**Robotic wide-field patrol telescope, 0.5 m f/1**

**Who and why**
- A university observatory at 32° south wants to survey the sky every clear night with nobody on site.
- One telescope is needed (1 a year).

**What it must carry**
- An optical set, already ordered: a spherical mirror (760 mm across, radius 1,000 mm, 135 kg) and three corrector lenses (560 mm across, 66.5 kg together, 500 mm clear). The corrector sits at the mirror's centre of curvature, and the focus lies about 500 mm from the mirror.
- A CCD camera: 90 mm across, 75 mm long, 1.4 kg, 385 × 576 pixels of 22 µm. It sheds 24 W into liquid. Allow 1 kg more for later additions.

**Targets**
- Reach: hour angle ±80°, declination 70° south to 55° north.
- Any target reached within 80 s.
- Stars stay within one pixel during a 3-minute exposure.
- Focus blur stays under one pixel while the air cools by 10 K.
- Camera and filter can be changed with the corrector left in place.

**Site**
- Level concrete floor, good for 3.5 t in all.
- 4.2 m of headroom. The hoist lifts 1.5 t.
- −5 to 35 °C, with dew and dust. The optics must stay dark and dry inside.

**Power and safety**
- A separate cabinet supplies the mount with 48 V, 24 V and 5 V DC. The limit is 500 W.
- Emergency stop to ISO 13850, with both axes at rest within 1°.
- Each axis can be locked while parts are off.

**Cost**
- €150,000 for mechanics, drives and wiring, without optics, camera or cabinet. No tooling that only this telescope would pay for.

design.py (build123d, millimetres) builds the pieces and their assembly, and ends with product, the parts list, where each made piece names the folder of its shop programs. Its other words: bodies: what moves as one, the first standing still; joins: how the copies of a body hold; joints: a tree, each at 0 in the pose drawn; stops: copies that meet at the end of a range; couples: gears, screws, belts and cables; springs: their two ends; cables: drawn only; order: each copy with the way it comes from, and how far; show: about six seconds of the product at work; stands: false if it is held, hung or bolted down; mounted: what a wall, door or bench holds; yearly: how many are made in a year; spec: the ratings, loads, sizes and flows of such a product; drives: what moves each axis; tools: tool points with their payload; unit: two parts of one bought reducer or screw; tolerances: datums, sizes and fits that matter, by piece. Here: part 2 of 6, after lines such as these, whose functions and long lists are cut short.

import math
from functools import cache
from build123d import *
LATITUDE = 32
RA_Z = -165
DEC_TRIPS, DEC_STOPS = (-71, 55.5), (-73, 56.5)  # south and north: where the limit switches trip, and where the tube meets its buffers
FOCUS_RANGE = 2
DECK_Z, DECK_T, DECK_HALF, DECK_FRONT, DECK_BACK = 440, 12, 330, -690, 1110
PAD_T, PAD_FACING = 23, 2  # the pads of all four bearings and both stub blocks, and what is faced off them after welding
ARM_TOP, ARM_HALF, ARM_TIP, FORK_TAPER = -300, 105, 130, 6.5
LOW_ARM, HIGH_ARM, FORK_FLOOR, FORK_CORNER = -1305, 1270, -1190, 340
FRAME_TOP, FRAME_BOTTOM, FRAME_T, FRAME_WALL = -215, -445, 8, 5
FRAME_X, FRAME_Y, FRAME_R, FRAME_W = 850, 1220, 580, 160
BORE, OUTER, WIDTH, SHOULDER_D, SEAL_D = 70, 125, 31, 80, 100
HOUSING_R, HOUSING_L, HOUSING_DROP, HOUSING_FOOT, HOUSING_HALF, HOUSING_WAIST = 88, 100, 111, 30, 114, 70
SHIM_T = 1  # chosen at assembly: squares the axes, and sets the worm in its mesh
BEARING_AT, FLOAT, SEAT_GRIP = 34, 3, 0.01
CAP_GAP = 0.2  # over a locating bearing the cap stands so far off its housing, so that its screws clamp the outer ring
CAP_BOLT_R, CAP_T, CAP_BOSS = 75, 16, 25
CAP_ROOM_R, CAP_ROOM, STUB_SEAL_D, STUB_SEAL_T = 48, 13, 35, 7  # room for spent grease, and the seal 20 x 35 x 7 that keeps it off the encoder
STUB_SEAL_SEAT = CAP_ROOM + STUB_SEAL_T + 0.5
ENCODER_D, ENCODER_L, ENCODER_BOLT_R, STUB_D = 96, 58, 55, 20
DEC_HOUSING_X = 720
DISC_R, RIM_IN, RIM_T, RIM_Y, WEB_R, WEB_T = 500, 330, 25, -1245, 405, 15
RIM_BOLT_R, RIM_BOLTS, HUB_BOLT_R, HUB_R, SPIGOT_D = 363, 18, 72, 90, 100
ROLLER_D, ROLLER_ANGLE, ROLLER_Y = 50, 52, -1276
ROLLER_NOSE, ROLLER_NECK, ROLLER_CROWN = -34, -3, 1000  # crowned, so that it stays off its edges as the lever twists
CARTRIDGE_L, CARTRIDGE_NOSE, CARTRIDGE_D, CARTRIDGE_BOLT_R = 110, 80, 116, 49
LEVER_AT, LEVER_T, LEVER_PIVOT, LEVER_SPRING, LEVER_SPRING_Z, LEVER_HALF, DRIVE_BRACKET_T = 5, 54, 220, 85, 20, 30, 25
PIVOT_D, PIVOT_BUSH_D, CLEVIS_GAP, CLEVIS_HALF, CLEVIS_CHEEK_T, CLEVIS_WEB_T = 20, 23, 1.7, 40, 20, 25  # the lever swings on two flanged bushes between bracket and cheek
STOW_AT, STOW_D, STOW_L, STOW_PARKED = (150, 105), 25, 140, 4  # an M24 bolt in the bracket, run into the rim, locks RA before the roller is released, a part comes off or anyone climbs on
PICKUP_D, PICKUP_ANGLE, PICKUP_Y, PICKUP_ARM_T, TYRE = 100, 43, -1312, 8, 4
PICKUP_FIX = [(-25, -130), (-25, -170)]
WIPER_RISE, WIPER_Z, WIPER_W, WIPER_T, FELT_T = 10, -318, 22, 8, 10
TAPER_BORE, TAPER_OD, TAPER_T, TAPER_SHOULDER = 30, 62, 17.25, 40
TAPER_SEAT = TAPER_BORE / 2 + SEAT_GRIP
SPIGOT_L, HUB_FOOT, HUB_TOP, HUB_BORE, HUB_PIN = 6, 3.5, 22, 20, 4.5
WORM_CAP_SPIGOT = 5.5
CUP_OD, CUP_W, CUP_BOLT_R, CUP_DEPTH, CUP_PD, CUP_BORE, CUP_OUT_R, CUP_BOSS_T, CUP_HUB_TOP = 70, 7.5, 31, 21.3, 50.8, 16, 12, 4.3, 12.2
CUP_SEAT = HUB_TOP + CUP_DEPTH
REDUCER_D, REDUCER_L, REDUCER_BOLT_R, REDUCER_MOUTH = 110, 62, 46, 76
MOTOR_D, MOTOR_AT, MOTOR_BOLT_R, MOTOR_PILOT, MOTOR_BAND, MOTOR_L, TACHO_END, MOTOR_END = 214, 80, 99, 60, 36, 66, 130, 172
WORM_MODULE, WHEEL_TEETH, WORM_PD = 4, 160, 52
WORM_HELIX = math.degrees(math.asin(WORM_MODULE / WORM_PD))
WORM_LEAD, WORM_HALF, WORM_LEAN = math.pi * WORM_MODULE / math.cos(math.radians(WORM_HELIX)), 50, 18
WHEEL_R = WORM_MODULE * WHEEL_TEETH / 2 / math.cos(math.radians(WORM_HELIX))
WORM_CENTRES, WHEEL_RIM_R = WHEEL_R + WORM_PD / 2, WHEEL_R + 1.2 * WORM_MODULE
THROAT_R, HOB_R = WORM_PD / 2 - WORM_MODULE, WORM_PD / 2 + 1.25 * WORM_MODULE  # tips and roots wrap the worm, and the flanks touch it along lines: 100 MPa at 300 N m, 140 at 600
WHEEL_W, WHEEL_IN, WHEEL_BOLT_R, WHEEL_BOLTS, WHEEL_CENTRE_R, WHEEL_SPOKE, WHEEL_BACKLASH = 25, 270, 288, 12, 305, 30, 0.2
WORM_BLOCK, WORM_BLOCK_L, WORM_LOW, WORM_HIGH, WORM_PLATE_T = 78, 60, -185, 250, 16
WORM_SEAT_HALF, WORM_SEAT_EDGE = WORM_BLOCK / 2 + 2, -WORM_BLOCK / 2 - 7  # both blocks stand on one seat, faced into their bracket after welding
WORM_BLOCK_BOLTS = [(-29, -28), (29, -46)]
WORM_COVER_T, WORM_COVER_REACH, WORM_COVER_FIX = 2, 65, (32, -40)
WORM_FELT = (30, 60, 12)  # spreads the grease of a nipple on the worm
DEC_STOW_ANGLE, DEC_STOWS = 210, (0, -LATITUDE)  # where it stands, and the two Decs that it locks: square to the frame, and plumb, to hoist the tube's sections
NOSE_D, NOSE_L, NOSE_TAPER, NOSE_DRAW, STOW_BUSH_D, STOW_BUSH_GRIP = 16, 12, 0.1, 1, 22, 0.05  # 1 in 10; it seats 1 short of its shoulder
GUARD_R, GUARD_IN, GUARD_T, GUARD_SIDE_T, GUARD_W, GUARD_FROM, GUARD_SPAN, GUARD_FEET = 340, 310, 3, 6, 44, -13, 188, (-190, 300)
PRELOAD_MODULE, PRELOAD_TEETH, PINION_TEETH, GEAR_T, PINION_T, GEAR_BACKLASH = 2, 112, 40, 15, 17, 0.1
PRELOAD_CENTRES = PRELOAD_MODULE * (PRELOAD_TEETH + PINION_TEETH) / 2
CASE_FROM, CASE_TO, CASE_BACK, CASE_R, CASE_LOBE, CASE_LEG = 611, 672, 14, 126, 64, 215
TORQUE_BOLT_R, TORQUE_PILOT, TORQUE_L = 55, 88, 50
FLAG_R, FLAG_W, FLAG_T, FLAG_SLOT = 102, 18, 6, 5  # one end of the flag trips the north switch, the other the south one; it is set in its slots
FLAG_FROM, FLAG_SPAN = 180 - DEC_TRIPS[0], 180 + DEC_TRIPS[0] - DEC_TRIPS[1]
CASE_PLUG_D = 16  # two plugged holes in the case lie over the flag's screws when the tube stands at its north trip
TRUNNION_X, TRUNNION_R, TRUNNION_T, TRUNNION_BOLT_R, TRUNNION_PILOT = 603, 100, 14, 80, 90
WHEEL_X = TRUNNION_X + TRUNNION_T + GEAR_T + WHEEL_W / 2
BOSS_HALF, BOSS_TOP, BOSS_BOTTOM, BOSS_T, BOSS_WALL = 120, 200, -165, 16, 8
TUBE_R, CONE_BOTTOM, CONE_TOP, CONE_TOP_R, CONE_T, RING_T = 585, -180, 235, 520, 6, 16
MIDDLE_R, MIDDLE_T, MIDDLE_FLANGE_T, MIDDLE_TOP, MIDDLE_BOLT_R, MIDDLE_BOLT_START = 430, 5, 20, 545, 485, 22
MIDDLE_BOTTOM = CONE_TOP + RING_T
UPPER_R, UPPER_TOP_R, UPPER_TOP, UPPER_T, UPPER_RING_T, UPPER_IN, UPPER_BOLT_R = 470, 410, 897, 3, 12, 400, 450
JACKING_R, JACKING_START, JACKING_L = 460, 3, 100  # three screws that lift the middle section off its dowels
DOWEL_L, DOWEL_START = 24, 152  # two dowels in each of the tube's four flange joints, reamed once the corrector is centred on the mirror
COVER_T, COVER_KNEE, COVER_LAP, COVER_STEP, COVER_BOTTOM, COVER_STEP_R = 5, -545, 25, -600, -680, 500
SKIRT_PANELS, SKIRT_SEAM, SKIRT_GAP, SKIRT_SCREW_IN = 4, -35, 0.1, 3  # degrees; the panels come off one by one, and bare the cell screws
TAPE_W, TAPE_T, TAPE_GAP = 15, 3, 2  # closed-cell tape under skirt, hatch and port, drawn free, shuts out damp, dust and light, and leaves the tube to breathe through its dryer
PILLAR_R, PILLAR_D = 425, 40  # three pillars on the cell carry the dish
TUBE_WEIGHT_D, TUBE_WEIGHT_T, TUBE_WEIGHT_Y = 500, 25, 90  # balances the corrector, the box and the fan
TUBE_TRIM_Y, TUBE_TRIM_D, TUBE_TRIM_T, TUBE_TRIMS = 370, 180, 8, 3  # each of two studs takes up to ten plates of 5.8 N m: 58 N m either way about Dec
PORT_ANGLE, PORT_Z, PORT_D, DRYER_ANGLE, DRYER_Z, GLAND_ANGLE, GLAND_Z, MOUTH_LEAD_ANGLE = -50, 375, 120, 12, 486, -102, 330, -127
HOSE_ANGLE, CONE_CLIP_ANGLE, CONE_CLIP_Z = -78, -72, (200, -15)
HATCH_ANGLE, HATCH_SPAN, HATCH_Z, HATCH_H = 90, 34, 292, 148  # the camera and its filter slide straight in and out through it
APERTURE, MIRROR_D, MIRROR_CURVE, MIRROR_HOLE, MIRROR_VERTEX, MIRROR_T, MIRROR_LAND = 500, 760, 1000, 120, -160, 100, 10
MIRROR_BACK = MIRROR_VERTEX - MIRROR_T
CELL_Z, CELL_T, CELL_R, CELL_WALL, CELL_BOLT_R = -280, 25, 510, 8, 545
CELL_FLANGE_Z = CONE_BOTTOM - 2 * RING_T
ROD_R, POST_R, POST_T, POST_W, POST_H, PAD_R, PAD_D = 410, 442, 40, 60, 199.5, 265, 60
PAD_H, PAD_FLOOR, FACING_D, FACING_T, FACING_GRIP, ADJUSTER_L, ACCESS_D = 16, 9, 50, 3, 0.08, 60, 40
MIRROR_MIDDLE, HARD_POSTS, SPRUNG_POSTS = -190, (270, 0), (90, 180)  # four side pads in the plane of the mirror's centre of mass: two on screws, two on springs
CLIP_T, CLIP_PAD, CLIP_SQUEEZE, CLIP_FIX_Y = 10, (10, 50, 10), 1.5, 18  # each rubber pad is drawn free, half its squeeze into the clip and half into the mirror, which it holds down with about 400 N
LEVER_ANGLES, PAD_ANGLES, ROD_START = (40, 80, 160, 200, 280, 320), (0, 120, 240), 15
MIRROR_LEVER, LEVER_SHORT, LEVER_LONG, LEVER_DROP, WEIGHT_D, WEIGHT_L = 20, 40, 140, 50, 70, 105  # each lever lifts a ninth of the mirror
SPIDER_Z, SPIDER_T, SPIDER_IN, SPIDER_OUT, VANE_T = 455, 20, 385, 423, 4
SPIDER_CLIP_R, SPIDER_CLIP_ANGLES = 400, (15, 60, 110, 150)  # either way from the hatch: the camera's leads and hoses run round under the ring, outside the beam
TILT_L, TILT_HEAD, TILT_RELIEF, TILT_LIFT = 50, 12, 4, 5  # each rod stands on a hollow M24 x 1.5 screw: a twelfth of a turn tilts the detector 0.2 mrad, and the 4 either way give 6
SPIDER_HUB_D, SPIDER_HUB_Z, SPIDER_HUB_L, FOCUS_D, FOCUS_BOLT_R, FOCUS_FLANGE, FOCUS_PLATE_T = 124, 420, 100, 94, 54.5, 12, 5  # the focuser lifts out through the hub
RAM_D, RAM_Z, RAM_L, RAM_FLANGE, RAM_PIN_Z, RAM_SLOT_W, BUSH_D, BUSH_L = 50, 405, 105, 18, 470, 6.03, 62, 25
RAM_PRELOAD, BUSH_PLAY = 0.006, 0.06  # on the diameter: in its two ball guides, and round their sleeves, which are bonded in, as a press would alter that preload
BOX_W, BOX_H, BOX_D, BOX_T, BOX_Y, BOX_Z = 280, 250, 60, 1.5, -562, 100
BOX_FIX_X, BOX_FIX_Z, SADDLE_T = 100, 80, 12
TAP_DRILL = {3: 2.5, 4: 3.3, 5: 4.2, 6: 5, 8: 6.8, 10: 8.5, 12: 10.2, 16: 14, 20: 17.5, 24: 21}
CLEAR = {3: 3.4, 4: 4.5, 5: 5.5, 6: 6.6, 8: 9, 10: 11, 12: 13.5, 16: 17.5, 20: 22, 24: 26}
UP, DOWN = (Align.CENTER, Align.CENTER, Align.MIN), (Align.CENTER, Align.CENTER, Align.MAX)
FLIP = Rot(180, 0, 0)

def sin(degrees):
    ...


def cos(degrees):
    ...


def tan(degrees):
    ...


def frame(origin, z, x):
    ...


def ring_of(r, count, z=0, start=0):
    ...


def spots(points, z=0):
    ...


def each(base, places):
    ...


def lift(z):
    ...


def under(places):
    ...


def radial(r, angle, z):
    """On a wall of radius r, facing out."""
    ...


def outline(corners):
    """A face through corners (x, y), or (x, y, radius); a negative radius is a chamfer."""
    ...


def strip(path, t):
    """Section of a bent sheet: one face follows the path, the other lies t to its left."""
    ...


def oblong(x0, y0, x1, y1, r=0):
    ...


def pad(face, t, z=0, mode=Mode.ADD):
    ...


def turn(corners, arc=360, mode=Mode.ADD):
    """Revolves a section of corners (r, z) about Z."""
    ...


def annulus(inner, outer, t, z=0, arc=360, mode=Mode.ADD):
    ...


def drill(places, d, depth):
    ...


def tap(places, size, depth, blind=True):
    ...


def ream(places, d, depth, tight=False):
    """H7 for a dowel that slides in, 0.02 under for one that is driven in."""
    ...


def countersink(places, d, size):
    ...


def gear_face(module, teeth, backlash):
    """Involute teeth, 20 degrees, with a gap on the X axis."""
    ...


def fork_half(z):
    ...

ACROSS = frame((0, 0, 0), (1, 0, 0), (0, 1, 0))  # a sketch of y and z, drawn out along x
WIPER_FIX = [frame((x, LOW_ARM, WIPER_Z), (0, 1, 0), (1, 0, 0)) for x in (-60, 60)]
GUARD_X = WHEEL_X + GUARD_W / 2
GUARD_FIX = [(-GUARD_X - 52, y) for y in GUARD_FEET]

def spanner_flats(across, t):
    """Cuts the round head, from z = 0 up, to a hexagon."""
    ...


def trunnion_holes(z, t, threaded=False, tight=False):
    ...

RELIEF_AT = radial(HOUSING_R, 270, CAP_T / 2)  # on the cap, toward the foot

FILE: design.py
def bearing_cap(centre):
    """The section goes on from the top of the boss through the corners centre to the floor of the grease room."""
    reach = BEARING_AT + WIDTH + FLOAT - CAP_GAP - HOUSING_L
    turn([(CAP_ROOM_R, CAP_ROOM), (CAP_ROOM_R, 0), (54, 0), (54, reach, -0.5), (OUTER / 2 - 0.03, reach, -1), (OUTER / 2 - 0.03, 0), (HOUSING_R, 0, -0.5), (HOUSING_R, CAP_T, -3), (65, CAP_T), (65, CAP_BOSS, -2), *centre])
    drill(ring_of(CAP_BOLT_R, 4, CAP_T, 45), CLEAR[8], CAP_T)
    tap([RELIEF_AT], 6, 8)
    drill([RELIEF_AT], TAP_DRILL[6], HOUSING_R - CAP_ROOM_R + 1)  # way out for spent grease


def make_bearing_cap():
    with BuildPart() as p:
        bearing_cap([(0, CAP_BOSS), (0, CAP_ROOM)])
    return p.part


def make_encoder_cap():
    with BuildPart() as p:
        bearing_cap([(15, CAP_BOSS), (15, STUB_SEAL_SEAT), (STUB_SEAL_D / 2, STUB_SEAL_SEAT), (STUB_SEAL_D / 2, CAP_ROOM, -0.5)])
        tap(ring_of(ENCODER_BOLT_R, 3, CAP_BOSS, 90), 5, 12)
    return p.part


def make_locating_ring():
    with BuildPart() as p:
        annulus(55, OUTER / 2 - 0.3, FLOAT)
    return p.part


def make_disc_rim():
    with BuildPart() as p:
        annulus(RIM_IN, DISC_R, RIM_T)
        tap(ring_of(RIM_BOLT_R, RIM_BOLTS, RIM_T), 8, 16)
        ream(ring_of(RIM_BOLT_R, 2, RIM_T, 90), 10, RIM_T, True)
        drill([Pos(STOW[0], STOW[1] - RA_Z, RIM_T)], STOW_D, RIM_T)
    return p.part


def make_disc_web():
    with BuildPart() as p:
        annulus(SPIGOT_D / 2, WEB_R, WEB_T)
        drill(ring_of(RIM_BOLT_R, RIM_BOLTS, WEB_T), CLEAR[8], WEB_T)
        drill(ring_of(HUB_BOLT_R, 8, WEB_T, 22.5), CLEAR[12], WEB_T)
        ream(ring_of(RIM_BOLT_R, 2, WEB_T, 90) + ring_of(HUB_BOLT_R, 1, WEB_T), 10, WEB_T)
    return p.part


# ================================================================ RA drive
def by_disc(r, angle, y):
    """Beside the disc, so many degrees west of its lowest point: x along the rim, y toward the axis, z toward the viewer."""
    return frame((r * sin(angle), y, RA_Z - r * cos(angle)), (0, -1, 0), (cos(angle), 0, sin(angle)))


ROLLER_AT = by_disc(DISC_R + ROLLER_D / 2 - 0.03, -ROLLER_ANGLE, ROLLER_Y)  # pressed onto the rim
PICKUP_CENTRE = by_disc(WEB_R + PICKUP_D / 2 - 0.4, PICKUP_ANGLE, PICKUP_Y).position  # its tyre pressed onto the web's edge
FRONT_BEARING = 10


def seen(at):
    """x and z of a place on the mount."""
    return at.position.X, at.position.Z


STOW = seen(ROLLER_AT * Pos(*STOW_AT, 0))


def drive_end(face, shoulder):
    """Section of a driven shaft from its last bearing seat to the end that takes the output hub."""
    return [(TAPER_SEAT, face - shoulder, -0.5), (HUB_BORE / 2 - 0.01, face - shoulder), (HUB_BORE / 2 - 0.01, face + 10, -1), (0, face + 10)]


def crown(z):
    """Radius of the roller's barrel."""
    return ROLLER_D / 2 - (z - (ROLLER_NOSE + ROLLER_NECK) / 2) ** 2 / 2 / ROLLER_CROWN


def roller_blank():
    """With 0.1 a side on the barrel, out of which the crown is ground."""
    return [(0, ROLLER_NOSE), (ROLLER_D / 2 + 0.1, ROLLER_NOSE, -1), (ROLLER_D / 2 + 0.1, ROLLER_NECK, -1), (TAPER_SHOULDER / 2, ROLLER_NECK, 1), (TAPER_SHOULDER / 2, FRONT_BEARING, -1), (TAPER_SEAT, FRONT_BEARING),
            *drive_end(CARTRIDGE_L, HUB_FOOT + 0.5)]


def make_friction_roller():
    barrel = [(crown(z), z) for z in (ROLLER_NOSE, (ROLLER_NOSE + ROLLER_NECK) / 2, ROLLER_NECK)]
    with BuildPart() as p:
        turn(roller_blank())
        with BuildSketch(Plane.XZ):
            with BuildLine():
                ThreePointArc(*barrel)
                Polyline(barrel[0], (ROLLER_D, ROLLER_NOSE), (ROLLER_D, ROLLER_NECK), barrel[2])
            make_face()
        revolve(axis=Axis.Z, mode=Mode.SUBTRACT)
        ream([radial(HUB_BORE / 2, 0, CARTRIDGE_L + HUB_PIN)], 6, HUB_BORE)
    return p.part


def make_roller_cartridge():
    r, low, high, step = TAPER_OD / 2 - 0.02, FRONT_BEARING + TAPER_T, CARTRIDGE_L - SPIGOT_L - TAPER_T, LEVER_AT + LEVER_T
    with BuildPart() as p:
        turn([(r, 0, -1), (CARTRIDGE_NOSE / 2 - 0.02, 0, -1), (CARTRIDGE_NOSE / 2 - 0.02, step), (CARTRIDGE_D / 2, step, -1), (CARTRIDGE_D / 2, CARTRIDGE_L, -2), (r, CARTRIDGE_L, -1), (r, high), (r - 4, high), (r - 4, low), (r, low)])
        tap(under(ring_of(CARTRIDGE_BOLT_R, 4, step, 45)), 8, 19)
        tap(ring_of(REDUCER_BOLT_R, 4, CARTRIDGE_L, 45), 6, 14)
    return p.part


ANCHOR_Y, ANCHOR_END = LEVER_HALF + 28, 15
CHEEK_AT, BRACKET_AT = LEVER_AT - CLEVIS_GAP, LEVER_AT + LEVER_T + CLEVIS_GAP  # inner faces of the clevis
CLEVIS_WEB_X = LEVER_PIVOT + LEVER_HALF + 5
SPRING_SEAT = Pos(LEVER_SPRING, -LEVER_HALF, LEVER_SPRING_Z) * Rot(90, 0, 0)


def make_roller_lever():
    with BuildPart() as p:
        with BuildSketch() as s:
            Circle(CARTRIDGE_D / 2 + 4)
            SlotCenterPoint((LEVER_PIVOT / 2, 0), (LEVER_PIVOT, 0), 2 * LEVER_HALF)
            fillet([v for v in s.vertices() if 30 < v.X < LEVER_SPRING and abs(v.Y) > 1], 15)
        extrude(amount=LEVER_T)
        drill([Pos(0, 0, LEVER_T)], CARTRIDGE_NOSE, LEVER_T)
        drill(ring_of(CARTRIDGE_BOLT_R, 4, LEVER_T, 45), CLEAR[8], LEVER_T)
        ream([Pos(LEVER_PIVOT, 0, LEVER_T)], PIVOT_BUSH_D, LEVER_T)
        drill([SPRING_SEAT], CLEAR[16], 2 * LEVER_HALF)
    return p.part


def make_drive_bracket():
    pivot = seen(ROLLER_AT * Pos(LEVER_PIVOT, 0, 0))
    corners = [seen(ROLLER_AT * Pos(x, y, 0)) for x, y in ((LEVER_SPRING - 35, ANCHOR_Y + 60), (LEVER_SPRING - 35, ANCHOR_Y - 10), (LEVER_PIVOT - 30, -CLEVIS_HALF - 8), (CLEVIS_WEB_X + CLEVIS_WEB_T + 12, -CLEVIS_HALF - 8))]
    with BuildPart() as p:
        pad(outline([(-fork_half(-380), -380), *[(*c, 15) for c in corners], (-fork_half(-830), -830)]), DRIVE_BRACKET_T)
        ream([Pos(*pivot, DRIVE_BRACKET_T)], PIVOT_D, DRIVE_BRACKET_T, True)
        tap([Pos(*STOW, DRIVE_BRACKET_T)], 24, DRIVE_BRACKET_T, False)
    return p.part


def make_clevis_cheek():
    near, far = LEVER_PIVOT - LEVER_HALF, CLEVIS_WEB_X + CLEVIS_WEB_T
    with BuildPart() as p:
        pad(outline([(near, -CLEVIS_HALF, 30), (far, -CLEVIS_HALF), (far, CLEVIS_HALF), (near, CLEVIS_HALF, 30)]), CLEVIS_CHEEK_T)
        ream([Pos(LEVER_PIVOT, 0, CLEVIS_CHEEK_T)], PIVOT_D, CLEVIS_CHEEK_T)
    return p.part


def make_clevis_web():
    with BuildPart() as p:
        pad(oblong(-CLEVIS_HALF, CHEEK_AT, CLEVIS_HALF, BRACKET_AT), CLEVIS_WEB_T)
    return p.part


def make_spring_anchor():
    with BuildPart() as p:
        pad(oblong(-25, -ANCHOR_END, 25, BRACKET_AT - LEVER_AT - LEVER_SPRING_Z), 40, -40)
        tap([Pos()], 16, 40, False)
    return p.part


def make_pickup_lug():
    x, z = PICKUP_CENTRE.X, PICKUP_CENTRE.Z
    (_, high), (out, low) = PICKUP_FIX
    with BuildPart() as p:
        pad(outline([(fork_half(z + high + 50), z + high + 50), (fork_half(z + low - 60), z + low - 60), (x + out + 22, z + low - 20, 12), (x + out + 22, z + high + 20, 12)]), DECK_T)
        tap(spots([(x + a, z + b) for a, b in PICKUP_FIX], DECK_T), 8, DECK_T, False)
    return p.part


def make_pickup_arm():
    (out, high), (_, low) = PICKUP_FIX
    with BuildPart() as p:
        pad(outline([(45, 45, 44), (-45, 45, 44), (-45, low - 18, 10), (out + 22, low - 18, 10), (out + 22, high + 10, 10), (95, -95, 15), (95, -55, 15), (45, -45, 10)]), PICKUP_ARM_T)
        drill([Pos(0, 0, PICKUP_ARM_T)], 36.5, PICKUP_ARM_T)
        drill(ring_of(30, 3, PICKUP_ARM_T, 90), CLEAR[4], PICKUP_ARM_T)
        drill(spots(PICKUP_FIX, PICKUP_ARM_T), 11, PICKUP_ARM_T)  # room to set the wheel against its track
    return p.part


def make_pickup_wheel():
    with BuildPart() as p:
        rim, groove = PICKUP_D / 2 - 1, PICKUP_D / 2 - TYRE
        turn([(5, 0), (rim, 0, -0.5), (rim, 5 - TYRE / 2), (groove, 5 - TYRE / 2), (groove, 5 + TYRE / 2), (rim, 5 + TYRE / 2), (rim, 10, -0.5), (15, 10), (15, 28, -1), (5, 28)])
        tap([radial(15, 0, 20)], 5, 11, False)
    return p.part


WIPER_ROOT = ARM_HALF
WIPER_ARM = Pos(WIPER_ROOT, WIPER_Z - RA_Z, 0) * Rot(0, 0, WIPER_RISE)
WIPER_FOOT = (WIPER_ARM.inverse() * Pos()).position
WIPER_L = WIPER_FOOT.X + math.sqrt(DISC_R**2 - (abs(WIPER_FOOT.Y) - WIPER_W / 2) ** 2) + FELT_T - 3


def make_wiper_bar():
    """Across the short arm, its two ends folded over the friction track."""
    half = WIPER_W / 2
    with BuildPart() as p:
        with BuildPart():
            path = [(-30, 0), (WIPER_L + WIPER_T, 0, 3 * WIPER_T), (WIPER_L + WIPER_T, RIM_Y - LOW_ARM)]
            extrude(WIPER_ARM * Plane.XZ.location * strip(path, WIPER_T), half, both=True)
            pad(oblong(0, WIPER_Z - RA_Z - half - 6, WIPER_ROOT, WIPER_Z - RA_Z + half), WIPER_T)
        mirror(p.part, Plane.YZ)
        drill(spots([(at.position.X, WIPER_Z - RA_Z) for at in WIPER_FIX], WIPER_T), CLEAR[6], WIPER_T)
    return p.part


def make_wiper_felt():
    with BuildPart() as p:
        pad(oblong(-WIPER_W / 2, 0, WIPER_W / 2, RIM_T), FELT_T)
    return p.part


# ================================================================ Drive unit
def make_output_hub():
    with BuildPart() as p:
        turn([(HUB_BORE / 2, -HUB_FOOT, -0.5), (20, -HUB_FOOT, -0.5), (20, HUB_TOP, -2), (CUP_BORE / 2 - 0.01, HUB_TOP), (CUP_BORE / 2 - 0.01, HUB_TOP + 3, -0.5), (0, HUB_TOP + 3), (0, 11), (HUB_BORE / 2, 11)])
        tap(ring_of(CUP_OUT_R, 8, HUB_TOP), 5, 7)
        ream([radial(20, 0, HUB_PIN)], 6, 40, True)
    return p.part


def make_reducer_housing():
    r, seat = REDUCER_D / 2, CUP_SEAT + CUP_W
    with BuildPart() as p:
        turn([(27, -SPIGOT_L), (TAPER_OD / 2 - 0.02, -SPIGOT_L, -0.5), (TAPER_OD / 2 - 0.02, 0), (r, 0, -2), (r, REDUCER_L, -1), (REDUCER_MOUTH / 2, REDUCER_L, -0.5),
              (REDUCER_MOUTH / 2, seat), (CUP_OD / 2 + 0.01, seat, -0.5), (CUP_OD / 2 + 0.01, CUP_SEAT), (27, CUP_SEAT)])
        drill(ring_of(REDUCER_BOLT_R, 4, REDUCER_L, 45), CLEAR[6], REDUCER_L)
        tap(ring_of(CUP_BOLT_R, 12, CUP_SEAT), 3, 9.5)
    return p.part


def make_motor_plate():
    t = MOTOR_AT - REDUCER_L
    with BuildPart() as p:
        turn([(MOTOR_PILOT / 2, -4), (REDUCER_MOUTH / 2 - 0.02, -4, -0.5), (REDUCER_MOUTH / 2 - 0.02, 0), (MOTOR_D / 2, 0, -2), (MOTOR_D / 2, t, -2), (MOTOR_PILOT / 2, t, -0.5)])
        drill(ring_of(REDUCER_BOLT_R, 4, t, 45), CLEAR[6], t)
        drill(ring_of(REDUCER_BOLT_R, 4, t, 45), 11, 12)
        tap(ring_of(MOTOR_BOLT_R, 4, t), 6, t, False)
    return p.part


# ================================================================ Dec drive
WORM_AT = Pos(-WHEEL_X, 0, 0) * Rot(WORM_LEAN, 0, 0) * Pos(0, -WORM_CENTRES, 0)  # y toward the wheel, z up the worm
WORM_PLATE_Y = -WORM_BLOCK / 2 - SHIM_T
WORM_BLOCKS = [Pos(0, 0, WORM_HIGH), Pos(0, 0, WORM_LOW) * Rot(0, 180, 0)]
BLOCK_BACK = [Pos(x, -WORM_BLOCK / 2, z) * Rot(90, 0, 0) for x, z in WORM_BLOCK_BOLTS]
BLOCK_DOWELS = [Pos(-x, -WORM_BLOCK / 2, z) * Rot(90, 0, 0) for x, z in WORM_BLOCK_BOLTS]
BLOCK_SIDES = [Pos(s * WORM_BLOCK / 2, *WORM_COVER_FIX) * Rot(0, 90 * s, 0) for s in (1, -1)]
WORM_SEATS = (WORM_LOW + SPIGOT_L + TAPER_T, WORM_HIGH - SPIGOT_L - TAPER_T)
WORM_FLANK = tan(20) / cos(WORM_HELIX)  # slope of its flanks, along the axis


def on_worm(y, z):
    """Mount y, z of a point beside the worm."""
    return tuple((WORM_AT * Pos(0, y, z)).position)[1:]


def worm_foot(y):
    """How far down the worm a face at y meets the top of the frame."""
    return (FRAME_TOP - on_worm(y, 0)[1]) / cos(WORM_LEAN)


def worm_blank():
    tip, body, (low, high) = WORM_PD / 2 + WORM_MODULE, TAPER_SHOULDER / 2, WORM_SEATS
    return [(0, low - 16), (TAPER_SEAT, low - 16, -1), (TAPER_SEAT, low), (body, low, -1), (body, -WORM_HALF), (tip, -WORM_HALF, -6), (tip, WORM_HALF, -6),
            (body, WORM_HALF), (body, high, -1), (TAPER_SEAT, high), *drive_end(WORM_HIGH, HUB_FOOT)]


def make_worm():
    """One start, right hand; its lead is the pitch of the wheel."""
    root, top = WORM_PD / 2 - 1.25 * WORM_MODULE, WORM_PD / 2 + WORM_MODULE + 1
    gap = [(r, s * (WORM_LEAD / 4 + (r - WORM_PD / 2) * WORM_FLANK)) for r, s in ((root, -1), (top, -1), (top, 1), (root, 1))]
    groove = Solid.sweep(Plane.XZ * outline(gap), Wire([Edge.make_helix(WORM_LEAD, WORM_LEAD, WORM_PD / 2)]), is_frenet=True)
    with BuildPart() as p:
        turn(worm_blank())
        for k in range(-5, 5):
            add(Pos(0, 0, (k + 0.25) * WORM_LEAD) * groove, mode=Mode.SUBTRACT)
        ream([radial(HUB_BORE / 2, 0, WORM_HIGH + HUB_PIN)], 6, HUB_BORE)
    return p.part


def make_worm_block():
    half = WORM_BLOCK / 2
    with BuildPart() as p:
        pad(oblong(-half, -half, half, half, 2), WORM_BLOCK_L, -WORM_BLOCK_L)
        drill([Pos()], TAPER_OD, WORM_BLOCK_L)
        countersink([Pos(), Pos(0, 0, -WORM_BLOCK_L) * FLIP], TAPER_OD, 1)
        tap(ring_of(REDUCER_BOLT_R, 4, 0, 45), 6, 14)
        tap(BLOCK_BACK, 8, 12)
        ream(BLOCK_DOWELS, 6, 10, True)
        tap(BLOCK_SIDES, 5, 9)
    return p.part


def make_worm_shim():
    with BuildPart() as p:
        pad(oblong(-WORM_BLOCK / 2, -WORM_BLOCK_L, WORM_BLOCK / 2, -1, 2), SHIM_T)
        drill(spots([(s * x, z) for x, z in WORM_BLOCK_BOLTS for s in (-1, 1)], SHIM_T), CLEAR[8], SHIM_T)
    return p.part


WORM_COVER_HOLES = [(WORM_COVER_FIX[0], WORM_HIGH + WORM_COVER_FIX[1]), (WORM_COVER_FIX[0], WORM_LOW - WORM_COVER_FIX[1])]


def make_worm_cover():
    """Shuts the mesh on the tube's side; x and y are the worm's y and z."""
    half, low, high = WORM_BLOCK / 2, WORM_LOW + 20, WORM_HIGH - 20
    with BuildPart() as p:
        pad(outline([(-half, low, 5), (half, low, 5), (WORM_COVER_REACH, low + 60, 20), (WORM_COVER_REACH, high - 100, 20), (half, high, 5), (-half, high, 5)]), WORM_COVER_T)
        drill(spots(WORM_COVER_HOLES, WORM_COVER_T), 6.5, WORM_COVER_T)
    return p.part


def make_worm_cap():
    with BuildPart() as p:
        turn([(0, 0), (27, 0), (27, -WORM_CAP_SPIGOT), (TAPER_OD / 2 - 0.02, -WORM_CAP_SPIGOT, -0.5), (TAPER_OD / 2 - 0.02, 0), (TAPER_OD / 2 + 22, 0), (TAPER_OD / 2 + 22, 8), (0, 8)])
        pad(oblong(1 - WORM_BLOCK / 2, 1 - WORM_BLOCK / 2, WORM_BLOCK / 2 - 1, WORM_BLOCK / 2 - 1), 20, -10, Mode.INTERSECT)
        drill(ring_of(REDUCER_BOLT_R, 4, 8, 45), CLEAR[6], 8)
    return p.part


WORM_PLATE = Pos(0, WORM_PLATE_Y, 0) * Rot(90, 0, 0)


def worm_bracket_outline():
    half, foot, wide, wall = WORM_SEAT_HALF, worm_foot(WORM_PLATE_Y - WORM_PLATE_T), WHEEL_X - FRAME_X + 25, WHEEL_X - FRAME_X + FRAME_W
    return outline([(half, WORM_LOW, 5), (half, WORM_HIGH - 1, 5), (-half - 38, WORM_HIGH - 1, 10), (wide, foot + 20), (wide, foot), (wall, foot), (wall, WORM_LOW, 5)])


def make_worm_bracket():
    through = lambda places: [Pos(0, 0, WORM_PLATE_T + SHIM_T) * WORM_PLATE.inverse() * block * at for block in WORM_BLOCKS for at in places]
    with BuildPart() as p:
        pad(worm_bracket_outline(), WORM_PLATE_T + PAD_FACING, -PAD_FACING)
        pad(oblong(WORM_SEAT_EDGE, WORM_LOW, WORM_SEAT_HALF, WORM_HIGH), PAD_FACING, -PAD_FACING, Mode.SUBTRACT)
        drill(through(BLOCK_BACK), CLEAR[8], WORM_PLATE_T)
        ream(through(BLOCK_DOWELS), 6, WORM_PLATE_T)
        tap([Pos(0, 0, WORM_PLATE_T)], 6, WORM_PLATE_T, False)  # grease nipple
    return p.part


def make_worm_felt():
    w, length, t = WORM_FELT
    with BuildPart() as p:
        pad(oblong(-w / 2, -length / 2, w / 2, length / 2), t)
        drill([Pos(0, 0, t)], 13, t)
    return p.part


def make_worm_gusset():
    back = WORM_PLATE_Y - WORM_PLATE_T
    with BuildPart() as p:
        pad(outline([(*on_worm(back, worm_foot(back)), -12), on_worm(back, WORM_HIGH - 30), on_worm(back - 15, WORM_HIGH - 30), (-600, FRAME_TOP + 15), (-600, FRAME_TOP)]), DECK_T)
    return p.part


def make_worm_cheek():
    front = WORM_PLATE_Y + PAD_FACING
    top = on_worm(front, 20)
    with BuildPart() as p:
        pad(outline([(*on_worm(front, worm_foot(front)), -12), (-150, FRAME_TOP), (-235, top[1], 20), top]), DECK_T)
    return p.part


STOW_BUSHES = [Rot(0, 0, DEC_STOW_ANGLE + dec) * Pos(WHEEL_BOLT_R, 0, 0) for dec in DEC_STOWS]


def wheel_flank(h, y, side):
    """The point of the wheel that rolls on the worm's flank, h from the middle of the face and y from the worm's axis."""
    r, screw = math.hypot(h, y), WORM_LEAD / 2 / math.pi
    along = screw * math.atan2(h, y) + side * (WORM_LEAD / 4 + WHEEL_BACKLASH / 2 - (r - WORM_PD / 2) * WORM_FLANK)
    reach = (y - WORM_PD / 2) / (screw * h / r**2 + side * WORM_FLANK * y / r)
    return Vector(WORM_CENTRES - y, reach, WHEEL_W / 2 + h).rotate(Axis.Z, math.degrees((along - reach) / WHEEL_R))


def wheel_flanks(h):
    """Both flanks of the gap on the X axis, each from above the rim to the root."""
    top, root = WORM_CENTRES - WHEEL_RIM_R - 0.5, math.sqrt(HOB_R**2 - h**2)
    return [[wheel_flank(h, y, side) for y in (top, (top + root) / 2, root)] for side in (-1, 1)]


def make_worm_wheel():
    sections = [Wire([Edge.make_three_point_arc(*left), Edge.make_line(left[2], right[2]), Edge.make_three_point_arc(*right[::-1]), Edge.make_line(right[0], left[0])])
                for left, right in (wheel_flanks(k * (WHEEL_W + 1) / 4) for k in range(-2, 3))]
    with BuildPart() as p:
        annulus(WHEEL_IN, WHEEL_RIM_R, WHEEL_W)
        with Locations(Pos(0, 0, WHEEL_W / 2)):
            Torus(WORM_CENTRES, THROAT_R, mode=Mode.SUBTRACT)
        with PolarLocations(0, WHEEL_TEETH):
            add(Solid.make_loft(sections), mode=Mode.SUBTRACT)
        drill(ring_of(WHEEL_BOLT_R, WHEEL_BOLTS, WHEEL_W, 15), CLEAR[8], WHEEL_W)
        ream(ring_of(WHEEL_BOLT_R, 2, WHEEL_W, 90), 10, WHEEL_W)
        ream(each(lift(WHEEL_W), STOW_BUSHES), STOW_BUSH_D, WHEEL_W)
    return p.part


def make_wheel_centre():
    with BuildPart() as p:
        with BuildSketch() as s:
            Circle(WHEEL_IN - 5)
            Circle(TRUNNION_R + 5, mode=Mode.SUBTRACT)
            with PolarLocations(WHEEL_IN / 2, 6, LATITUDE - 30):
                Rectangle(WHEEL_IN, WHEEL_SPOKE, mode=Mode.SUBTRACT)
            fillet(s.vertices(), 15)
        annulus(SPIGOT_D / 2, WHEEL_CENTRE_R, GEAR_T)
        extrude(s.sketch, GEAR_T, mode=Mode.SUBTRACT)
        trunnion_holes(GEAR_T, GEAR_T)
        tap(ring_of(WHEEL_BOLT_R, WHEEL_BOLTS, GEAR_T, 15), 8, GEAR_T, False)
        ream(ring_of(WHEEL_BOLT_R, 2, GEAR_T, 90), 10, GEAR_T, True)
    return p.part


def make_guard_band():
    with BuildPart() as p:
        annulus(GUARD_R - GUARD_T, GUARD_R, GUARD_W, arc=GUARD_SPAN)
    return p.part


def make_guard_lip():
    with BuildPart() as p:
        annulus(GUARD_IN, GUARD_R, GUARD_T, arc=GUARD_SPAN)
    return p.part


def make_guard_side():
    """x and y are the mount's y and z; it reaches up to the worm, and two legs fold outward onto the frame."""
    t, (near, far), knee = GUARD_SIDE_T, GUARD_FEET, FRAME_TOP + 30
    with BuildPart() as p:
        revolve(Rot(0, 0, GUARD_FROM) * Plane.XZ.location * oblong(GUARD_IN - 15, 0, GUARD_R, t), Axis.Z, GUARD_SPAN)
        pad(outline([(near - 20, knee), (near + 20, knee), (near + 20, -150, 20), (-285, 100), (-325, 60), (*on_worm(24, 115), 10), (*on_worm(24, -70), 10), (near - 20, knee + 12, 5)]), t)
        pad(oblong(far - 20, knee, far + 20, -50), t)
        for x, y in GUARD_FIX:
            extrude(Pos(y, 0, 0) * ACROSS * strip([(knee, t), (FRAME_TOP, t, 2 * t + 1), (FRAME_TOP, -62)], t), 20, both=True)
            drill([Pos(y, FRAME_TOP + t, t + GUARD_X + x) * Rot(-90, 0, 0)], CLEAR[8], t)
    return p.part


FLAG_FIX = [Rot(0, 0, FLAG_SPAN * share) * Pos(FLAG_R, 0, FLAG_T) for share in (1 / 3, 2 / 3)]


def make_limit_flag():
    with BuildPart() as p:
        annulus(FLAG_R - FLAG_W / 2, FLAG_R + FLAG_W / 2, FLAG_T, arc=FLAG_SPAN)
        with BuildSketch(*[Plane(at) for at in FLAG_FIX]):
            SlotCenterToCenter(FLAG_SLOT, 6, rotation=90)
        extrude(amount=-FLAG_T, mode=Mode.SUBTRACT)
    return p.part


def make_preload_gear():
    with BuildPart() as p:
        pad(gear_face(PRELOAD_MODULE, PRELOAD_TEETH, GEAR_BACKLASH), GEAR_T)
        drill([Pos(0, 0, GEAR_T)], SPIGOT_D, GEAR_T)
        trunnion_holes(GEAR_T, GEAR_T)
        tap([Rot(0, 0, FLAG_FROM) * Pos(0, 0, GEAR_T - FLAG_T) * at for at in FLAG_FIX], 5, GEAR_T, False)
    return p.part


def pinion_blank():
    tip, end = PRELOAD_MODULE * (PINION_TEETH / 2 + 1), PINION_T + 20
    return [(7, 0), (tip, 0), (tip, PINION_T), (16, PINION_T), (16, end, -1), (7, end)]


def make_preload_pinion():
    with BuildPart() as p:
        turn(pinion_blank())
        annulus(16, PRELOAD_MODULE * PINION_TEETH, PINION_T, mode=Mode.SUBTRACT)
        pad(gear_face(PRELOAD_MODULE, PINION_TEETH, GEAR_BACKLASH), PINION_T)
        ream([Pos(0, 0, PINION_T)], 14, PINION_T)
        tap([radial(16, 0, GEAR_T + 12)], 6, 10, False)
    return p.part


CASE_T = CASE_TO - CASE_FROM
CASE_SWITCHES = ring_of(FLAG_R, 2, CASE_T)
CASE_PLUGS = each(Rot(0, 0, FLAG_FROM + DEC_TRIPS[1]) * lift(CASE_T - FLAG_T), FLAG_FIX)


def make_preload_case():
    with BuildPart() as p:
        with BuildSketch() as s:
            Circle(CASE_R)
            with Locations((0, PRELOAD_CENTRES)):
                Circle(CASE_LOBE)
                Rectangle(2 * CASE_LOBE, PRELOAD_CENTRES, align=(Align.CENTER, Align.MAX))
            fillet([v for v in s.vertices() if abs(abs(v.X) - CASE_LOBE) < 0.01 and v.Y < CASE_R], 30)
        extrude(amount=CASE_T)
        with BuildSketch(Plane.XY.offset(CASE_T - CASE_BACK)) as leg:
            Circle(CASE_R)
            add(oblong(-32, -CASE_LEG, 32, 0, 10))
            fillet([v for v in leg.vertices() if -CASE_R < v.Y < -CASE_R + 10], 12)
        extrude(amount=CASE_BACK)
        with BuildSketch():
            Circle(CASE_R - 8)
            with Locations((0, PRELOAD_CENTRES)):
                Circle(TORQUE_PILOT / 2 + 3)
        extrude(amount=CASE_T - CASE_BACK, mode=Mode.SUBTRACT)
        drill([Pos(0, 0, CASE_T)], SEAL_D, CASE_BACK)
        drill([Pos(0, PRELOAD_CENTRES, CASE_T)], TORQUE_PILOT, CASE_BACK)
        drill(ring_of(CAP_BOLT_R, 4, CASE_T, 45), CLEAR[8], CASE_BACK)
        tap([Pos(0, PRELOAD_CENTRES, 0) * at for at in ring_of(TORQUE_BOLT_R, 3, CASE_T, 90)], 5, 12)
        drill(CASE_SWITCHES, 12, CASE_BACK)  # M12 x 1 for the north and south limit switches
        drill(CASE_PLUGS, CASE_PLUG_D, CASE_BACK)  # M16 x 1.5
    return p.part


def make_case_neck():
    t, r = DEC_HOUSING_X - CASE_TO, SEAL_D / 2
    with BuildPart() as p:
        turn([(r - 6, -5), (r - 0.03, -5, -0.5), (r - 0.03, 0), (HOUSING_R, 0, -1), (HOUSING_R, t, -1), (r - 0.03, t), (r - 0.03, t + 4, -0.5), (r - 6, t + 4)])
        drill(ring_of(CAP_BOLT_R, 4, t, 45), CLEAR[8], t)
    return p.part

# ================================================================ Tube
CONE = ((TUBE_R, CONE_BOTTOM + 1), (CONE_TOP_R, CONE_TOP))
UPPER_CONE = ((UPPER_R, MIDDLE_TOP + UPPER_RING_T + 0.6), (UPPER_TOP_R, UPPER_TOP - UPPER_RING_T))


def cone_r(z):
    (r0, z0), (r1, z1) = CONE
    return r0 + (r1 - r0) * (z - z0) / (z1 - z0)


def cone_shell(line, t):
    with BuildPart() as p:
        revolve(Plane.XZ * strip(line, t), Axis.Z)
    return p.part


CONE_LEAN = math.degrees(math.atan2(TUBE_R - CONE_TOP_R, CONE_TOP - CONE[0][1]))
CONE_CLIPS = [radial(cone_r(z), CONE_CLIP_ANGLE, z) * Rot(-CONE_LEAN, 0, 180) for z in CONE_CLIP_Z]


def dowels(r, z=0):
    """The two of a flange joint, between its screws."""
    return ring_of(r, 2, z, DOWEL_START)


def make_lower_cone():
    with BuildPart() as p:
        add(cone_shell(CONE, CONE_T))
        tap(CONE_CLIPS, 5, CONE_T + 1, False)
    return p.part


def make_lower_cone_foot():
    with BuildPart() as p:
        annulus(CELL_R - 10, TUBE_R, RING_T)
        tap(ring_of(CELL_BOLT_R, 12, RING_T, 15), 12, RING_T, False)
        ream(dowels(CELL_BOLT_R, RING_T), 10, RING_T, True)
    return p.part


def make_lower_cone_head():
    with BuildPart() as p:
        annulus(MIDDLE_R + 10, CONE_TOP_R, RING_T)
        tap(ring_of(MIDDLE_BOLT_R, 12, RING_T, MIDDLE_BOLT_START), 12, RING_T, False)
        ream(dowels(MIDDLE_BOLT_R, RING_T), 10, RING_T, True)
    return p.part


def make_trunnion_plate():
    with BuildPart() as p:
        pad(oblong(-BOSS_HALF, BOSS_BOTTOM, BOSS_HALF, BOSS_TOP, 8), BOSS_T)
        drill([Pos(0, 0, BOSS_T)], TRUNNION_PILOT, BOSS_T)
        trunnion_holes(BOSS_T, BOSS_T, True)
    return p.part


CHEEK_Y = BOSS_HALF - BOSS_WALL - 6


def make_trunnion_cheek():
    inner, top = TRUNNION_X - BOSS_T, BOSS_TOP - BOSS_WALL - 6
    with BuildPart() as p:
        pad(outline([(inner, BOSS_BOTTOM + 8), (inner, top), *[(math.sqrt(cone_r(z) ** 2 - CHEEK_Y**2) + 0.2, z) for z in (top, BOSS_BOTTOM + 8)]]), BOSS_WALL)
    return p.part


def saddle(r, reach, half, t):
    """A plate that stands out along x from a wall of radius r."""
    pad(oblong(r - 40, -half, reach, half), t)
    drill([Pos(0, 0, t)], 2 * r + 0.4, t)


def make_trunnion_lid():
    with BuildPart() as p:
        saddle(cone_r(BOSS_TOP - BOSS_WALL - 6), TRUNNION_X - BOSS_T, CHEEK_Y + BOSS_WALL, BOSS_WALL)
    return p.part


def box_saddle(z):
    with BuildPart() as p:
        saddle(cone_r(z - SADDLE_T / 2), -BOX_Y, BOX_FIX_X + 15, SADDLE_T)
        tap([frame((-BOX_Y, y, SADDLE_T / 2), (1, 0, 0), (0, 1, 0)) for y in (-BOX_FIX_X, BOX_FIX_X)], 6, 9)
    return p.part


def make_low_box_saddle():
    return box_saddle(BOX_Z - BOX_FIX_Z)


def make_high_box_saddle():
    return box_saddle(BOX_Z + BOX_FIX_Z)


# ---- Mirror cell
LEVER_STATIONS = [Rot(0, 0, a) * Pos(PAD_R, 0, 0) for a in LEVER_ANGLES]
PAD_STATIONS = [Rot(0, 0, a) * Pos(PAD_R, 0, 0) for a in PAD_ANGLES]
FORK_FIX = [(LEVER_SHORT, y) for y in (-30, 30)]
SKIRT_PITCH, SKIRT_H = 360 / SKIRT_PANELS, CELL_FLANGE_Z + RING_T - 0.5 - COVER_KNEE
SKIRT_FIX = [[radial(TUBE_R, a, z) for a in (SKIRT_SCREW_IN, SKIRT_PITCH / 2, SKIRT_PITCH - SKIRT_SCREW_IN)] for z in (CELL_FLANGE_Z + RING_T / 2, COVER_KNEE + COVER_LAP / 2)]  # upper and lower row of a panel
SKIRTS = ring_of(0, SKIRT_PANELS, 0, SKIRT_SEAM)
COVER_R = TUBE_R - COVER_T - TAPE_GAP  # of what the panels are screwed to
PILLAR_L = CELL_Z - CELL_T - COVER_BOTTOM - COVER_T
TUBE_TRIM_AT = [(0, y) for y in (-TUBE_TRIM_Y, TUBE_TRIM_Y)]


def skirt_seats(row):
    return [panel * at * Pos(0, 0, COVER_R - TUBE_R) for panel in SKIRTS for at in SKIRT_FIX[row]]


def make_cell_plate():
    with BuildPart() as p:
        Cylinder(CELL_R, CELL_T, align=UP)  # closed and black behind the mirror's hole
        drill(ring_of(ROD_R, 3, CELL_T, ROD_START), 24, CELL_T)  # M24 x 1.5 for the tilt screws
        tap([at * Pos(0, 0, CELL_T) for at in PAD_STATIONS], 16, CELL_T, False)
        drill([at * Pos(0, 0, CELL_T) for at in LEVER_STATIONS], 16.5, CELL_T)
        tap([at * fix for at in LEVER_STATIONS for fix in spots(FORK_FIX, CELL_T)], 8, CELL_T, False)
    return p.part


def make_cell_wall():
    with BuildPart() as p:
        annulus(CELL_R - CELL_WALL - 8, CELL_R - 8, CELL_FLANGE_Z - CELL_Z)
    return p.part


def make_cell_flange():
    with BuildPart() as p:
        annulus(CELL_R - 24, COVER_R, RING_T)
        drill(ring_of(CELL_BOLT_R, 12, RING_T, 15), CLEAR[12], RING_T)
        ream(dowels(CELL_BOLT_R, RING_T), 10, RING_T)
        tap([Pos(0, 0, -CELL_FLANGE_Z) * at for at in skirt_seats(0)], 6, 13)
    return p.part


def make_cover_pillar():
    with BuildPart() as p:
        Cylinder(PILLAR_D / 2, PILLAR_L, align=UP)
        tap([FLIP], 16, 30)
    return p.part


def make_cover_skirt():
    with BuildPart() as p:
        annulus(TUBE_R - COVER_T, TUBE_R, SKIRT_H, COVER_KNEE, SKIRT_PITCH - 2 * SKIRT_GAP)
        drill([Rot(0, 0, -SKIRT_GAP) * at for row in SKIRT_FIX for at in row], CLEAR[6], COVER_T + 1)
    return p.part


# The dish: a flat floor, a rolled step, a flat ledge and a rolled rim
def make_cover_floor():
    with BuildPart() as p:
        annulus(10, COVER_STEP_R, COVER_T, COVER_BOTTOM)
        drill([at * Pos(0, 0, COVER_BOTTOM + COVER_T) for at in PAD_STATIONS], ACCESS_D, COVER_T)  # for box spanner and key on the collimating screws
        drill(ring_of(PILLAR_R, 3, COVER_BOTTOM + COVER_T) + spots(TUBE_TRIM_AT, COVER_BOTTOM + COVER_T), CLEAR[16], COVER_T)
    return p.part


def make_cover_step():
    """Stands in from the floor's edge, which leaves room for its weld."""
    with BuildPart() as p:
        annulus(COVER_STEP_R - 2 * COVER_T, COVER_STEP_R - COVER_T, COVER_STEP - COVER_BOTTOM - COVER_T, COVER_BOTTOM + COVER_T)
    return p.part


def make_cover_ledge():
    with BuildPart() as p:
        annulus(COVER_STEP_R - 2 * COVER_T, COVER_R, COVER_T, COVER_STEP)
    return p.part


def make_cover_rim():
    with BuildPart() as p:
        annulus(COVER_R - COVER_T, COVER_R, COVER_KNEE + COVER_LAP - COVER_STEP - COVER_T, COVER_STEP + COVER_T)
        tap(skirt_seats(1), 6, COVER_T + 1, False)
    return p.part


def make_tube_balance_disc():
    with BuildPart() as p:
        Cylinder(TUBE_WEIGHT_D / 2, TUBE_WEIGHT_T, align=UP)
        drill([Pos(0, -TUBE_WEIGHT_Y, TUBE_WEIGHT_T) * at for at in PAD_STATIONS], ACCESS_D + 10, TUBE_WEIGHT_T)
    return p.part


def make_tube_trim_plate():
    with BuildPart() as p:
        annulus(CLEAR[16] / 2, TUBE_TRIM_D / 2, TUBE_TRIM_T)
    return p.part


CLIP_FIX = [(0, y) for y in (-CLIP_FIX_Y, CLIP_FIX_Y)]
CLIP_NOSE = MIRROR_D / 2 - MIRROR_LAND - 0.5 - POST_R


def make_mirror_post():
    with BuildPart() as p:
        Box(POST_T, POST_W, POST_H, align=UP)
        tap([radial(POST_T / 2, 0, MIRROR_MIDDLE - CELL_Z)], 16, POST_T, False)
        tap(spots(CLIP_FIX, POST_H), 8, 18)
    return p.part


def make_mirror_clip():
    with BuildPart() as p:
        pad(oblong(CLIP_NOSE, -POST_W / 2, POST_T / 2, POST_W / 2, 3), CLIP_T)
        drill(spots(CLIP_FIX, CLIP_T), CLEAR[8], CLIP_T)
    return p.part


def make_clip_pad():
    w, length, t = CLIP_PAD
    with BuildPart() as p:
        pad(oblong(0, -length / 2, w, length / 2), t, -t)
    return p.part


def make_mirror_pad():
    """Sits on the tip of its screw; its PTFE facing is pressed into a recess, where the mirror shuts it in, and stands 1 proud."""
    with BuildPart() as p:
        turn([(0, 0), (PAD_D / 2, 0, -1), (PAD_D / 2, PAD_H - 1, -1), (0, PAD_H - 1)])
        drill([FLIP], 16.5, PAD_H - PAD_FLOOR)
        drill([Pos(0, 0, PAD_H)], FACING_D - FACING_GRIP, FACING_T)
    return p.part


PLUNGER_L = MIRROR_BACK - (CELL_Z - CELL_T - LEVER_DROP + MIRROR_LEVER / 2)


def make_mirror_plunger():
    with BuildPart() as p:
        turn([(0, 0), (8, 0, -3), (8, PLUNGER_L - 12), (PAD_D / 2, PLUNGER_L - 12, -1), (PAD_D / 2, PLUNGER_L, -1), (0, PLUNGER_L)])
    return p.part


def make_lever_fork():
    """Hangs under the cell plate; z runs down."""
    half, deep = MIRROR_LEVER / 2 + 0.3, LEVER_DROP + 12
    with BuildPart() as p:
        Box(24, 80, 12, align=UP)
        Box(24, 2 * half + 20, deep, align=UP)
        pad(oblong(-20, -half, 20, half), deep, LEVER_DROP - 14, Mode.SUBTRACT)
        drill(spots([(0, y) for _, y in FORK_FIX], 12), CLEAR[8], 12)
        ream([radial(half + 10, 90, LEVER_DROP)], 10, 2 * half + 20, True)
    return p.part


def make_mirror_lever():
    with BuildPart() as p:
        pad(oblong(-LEVER_SHORT - 12, -MIRROR_LEVER / 2, LEVER_LONG, MIRROR_LEVER / 2), MIRROR_LEVER, -MIRROR_LEVER / 2)
        drill([radial(MIRROR_LEVER / 2, 90, 0)], 10.05, MIRROR_LEVER)
        tap([radial(LEVER_LONG, 0, 0)], 10, 22)
    return p.part


def make_lever_weight():
    with BuildPart() as p:
        turn([(CLEAR[10] / 2, 0), (WEIGHT_D / 2, 0, -2), (WEIGHT_D / 2, WEIGHT_L, -2), (9, WEIGHT_L), (9, 30), (CLEAR[10] / 2, 30)])
    return p.part


def tilt_screw_blank():
    bore, head = CLEAR[12] / 2, HEXAGON[20][0] / 2 / cos(30)
    return [(bore, -TILT_L), (12, -TILT_L, -1), (12, -TILT_RELIEF), (10.8, -TILT_RELIEF), (10.8, 0), (head, 0), (head, TILT_HEAD), (bore, TILT_HEAD)]


def make_tilt_screw():
    """The rod stands on its tip, and is drawn down by a screw through it."""
    with BuildPart() as p:
        turn(tilt_screw_blank())
        spanner_flats(HEXAGON[20][0], TILT_HEAD)
    return p.part


ROD_L = SPIDER_Z - CELL_Z - TILT_LIFT


def make_spacing_rod():
    with BuildPart() as p:
        Cylinder(12.5, ROD_L, align=UP)
        tap([FLIP, Pos(0, 0, ROD_L)], 12, 24)
    return p.part


# ---- Middle section, spider and focuser
MIDDLE_WALL_Z = MIDDLE_BOTTOM + MIDDLE_FLANGE_T
CENTRING = [radial(MIDDLE_R, a, SPIDER_Z + SPIDER_T / 2) for a in (0, 90, 180, 270)]
PORT_FIX = [radial(MIDDLE_R, PORT_ANGLE, PORT_Z + z) for z in (-45, 45)]
WALL_GLANDS = [radial(MIDDLE_R, a, GLAND_Z) for a in (GLAND_ANGLE, HOSE_ANGLE)]
HATCH_EDGE = math.degrees(TAPE_W / MIDDLE_R)
HATCH_FIX = [radial(MIDDLE_R, HATCH_ANGLE + s * (HATCH_SPAN + HATCH_EDGE) / 2, z) for s in (-1, 0, 1) for z in (HATCH_Z - TAPE_W / 2, HATCH_Z + HATCH_H + TAPE_W / 2)]
HATCH = Rot(0, 0, HATCH_ANGLE - HATCH_SPAN / 2 - HATCH_EDGE)
LID_R, LID_T = MIDDLE_R + TAPE_GAP, 2  # inside of the hatch's and the port's cover
SPIDER_CLIPS = [[Rot(0, 0, HATCH_ANGLE + side * a) * Pos(SPIDER_CLIP_R, 0, 0) * Rot(0, 180, 0) for a in SPIDER_CLIP_ANGLES[::-side]] for side in (1, -1)]  # for leads, and for hoses; clockwise


def make_middle_foot():
    with BuildPart() as p:
        annulus(MIDDLE_R - MIDDLE_T, CONE_TOP_R, MIDDLE_FLANGE_T)
        drill(ring_of(MIDDLE_BOLT_R, 12, MIDDLE_FLANGE_T, MIDDLE_BOLT_START), CLEAR[12], MIDDLE_FLANGE_T)
        ream(dowels(MIDDLE_BOLT_R, MIDDLE_FLANGE_T), 10, MIDDLE_FLANGE_T)
        tap(ring_of(JACKING_R, 3, MIDDLE_FLANGE_T, JACKING_START), 12, MIDDLE_FLANGE_T, False)
    return p.part


def make_middle_wall():
    down = Pos(0, 0, -MIDDLE_WALL_Z)
    with BuildPart() as p:
        annulus(MIDDLE_R - MIDDLE_T, MIDDLE_R, MIDDLE_TOP - MIDDLE_FLANGE_T - MIDDLE_WALL_Z)
        revolve(down * Rot(0, 0, HATCH_ANGLE - HATCH_SPAN / 2) * Plane.XZ.location * oblong(MIDDLE_R - 10, HATCH_Z, MIDDLE_R + 10, HATCH_Z + HATCH_H), Axis.Z, HATCH_SPAN, mode=Mode.SUBTRACT)
        for places, d in ((CENTRING + PORT_FIX + HATCH_FIX, 5), ([radial(MIDDLE_R, PORT_ANGLE, PORT_Z)], 44), ([radial(MIDDLE_R, DRYER_ANGLE, DRYER_Z), *WALL_GLANDS], 20)):
            drill([down * at for at in places], d, MIDDLE_T + 2)
    return p.part


MOUTH_LEAD_CLIP = radial(UPPER_R - 2, MOUTH_LEAD_ANGLE, MIDDLE_TOP - MIDDLE_FLANGE_T / 2)


def make_middle_head():
    with BuildPart() as p:
        annulus(UPPER_IN, UPPER_R - 2, MIDDLE_FLANGE_T)
        drill(ring_of(UPPER_BOLT_R, 12, MIDDLE_FLANGE_T, 25), CLEAR[8], MIDDLE_FLANGE_T)
        ream(dowels(UPPER_BOLT_R, MIDDLE_FLANGE_T), 10, MIDDLE_FLANGE_T)
        tap([Pos(0, 0, MIDDLE_FLANGE_T - MIDDLE_TOP) * MOUTH_LEAD_CLIP], 5, 12)
    return p.part


PORT_SPAN = math.degrees(PORT_D / MIDDLE_R) + 4
PORT_FACE = radial(MIDDLE_R + 10, PORT_SPAN / 2, 0)
PORT_HOLES = [lift(at.position.Z - PORT_Z) * PORT_FACE for at in PORT_FIX]
HATCH_HOLES = [HATCH.inverse() * at * lift(10) for at in HATCH_FIX]


def port_disc(r, t, d):
    annulus(r, r + t, PORT_D + 10, -PORT_D / 2 - 5, PORT_SPAN)
    with Locations(PORT_FACE):
        Cylinder(d / 2, 30, align=DOWN, mode=Mode.INTERSECT)


def make_port_cover():
    with BuildPart() as p:
        port_disc(LID_R, LID_T, PORT_D)
        drill(PORT_HOLES, CLEAR[5], 15)
    return p.part


def make_hatch_cover():
    with BuildPart() as p:
        annulus(LID_R, LID_R + LID_T, HATCH_H + 2 * TAPE_W, HATCH_Z - TAPE_W, HATCH_SPAN + 2 * HATCH_EDGE)
        drill(HATCH_HOLES, CLEAR[5], 15)
    return p.part


def make_spider_ring():
    with BuildPart() as p:
        annulus(SPIDER_IN, SPIDER_OUT, SPIDER_T)
        drill(ring_of(ROD_R, 3, SPIDER_T, ROD_START), CLEAR[12], SPIDER_T)
        tap(sum(SPIDER_CLIPS, []), 5, 12)
    return p.part


def make_spider_vane():
    hub, rim = SPIDER_HUB_D / 2, SPIDER_IN - 0.1
    with BuildPart() as p:
        pad(outline([(hub, SPIDER_HUB_Z + 8), (rim, SPIDER_Z - 6), (rim, SPIDER_Z + SPIDER_T + 6), (hub, SPIDER_HUB_Z + SPIDER_HUB_L - 8)]), VANE_T)
    return p.part


def spider_hub_section(spare=0):
    """With that much to spare in its bore and on its top."""
    bore, top = FOCUS_D / 2 - spare, SPIDER_HUB_L + spare
    return [(bore, 0), (SPIDER_HUB_D / 2, 0, -1), (SPIDER_HUB_D / 2, top), (bore, top, 0 if spare else -1)]


def make_spider_hub():
    with BuildPart() as p:
        turn(spider_hub_section())
        tap(ring_of(FOCUS_BOLT_R, 4, SPIDER_HUB_L, 45), 6, 15)
    return p.part


FOCUS_Z = SPIDER_HUB_Z + SPIDER_HUB_L
FOCUS_BOTTOM = SPIDER_HUB_Z + 8 - FOCUS_Z
BUSH_Z = (FOCUS_BOTTOM, RAM_Z + RAM_L - FOCUS_RANGE - BUSH_L - FOCUS_Z)


def make_focus_housing():
    r, low, high = (BUSH_D + BUSH_PLAY) / 2, BUSH_Z[0] + BUSH_L, BUSH_Z[1]
    with BuildPart() as p:
        turn([(r, FOCUS_BOTTOM, -0.5), (FOCUS_D / 2 - 0.03, FOCUS_BOTTOM, -1), (FOCUS_D / 2 - 0.03, 0), (SPIDER_HUB_D / 2, 0, -0.5), (SPIDER_HUB_D / 2, FOCUS_FLANGE, -0.5),
              (r, FOCUS_FLANGE, -0.5), (r, high), (r - 2, high), (r - 2, low), (r, low)])
        drill(ring_of(FOCUS_BOLT_R, 4, FOCUS_FLANGE, 45), CLEAR[6], FOCUS_FLANGE)
        ream([radial(FOCUS_D / 2, 45, RAM_PIN_Z - FOCUS_Z)], 6, (FOCUS_D - RAM_D) / 2 + 1, True)
    return p.part


STEPPER_FIX = [(x, y) for x in (-15.5, 15.5) for y in (-15.5, 15.5)]  # NEMA 17
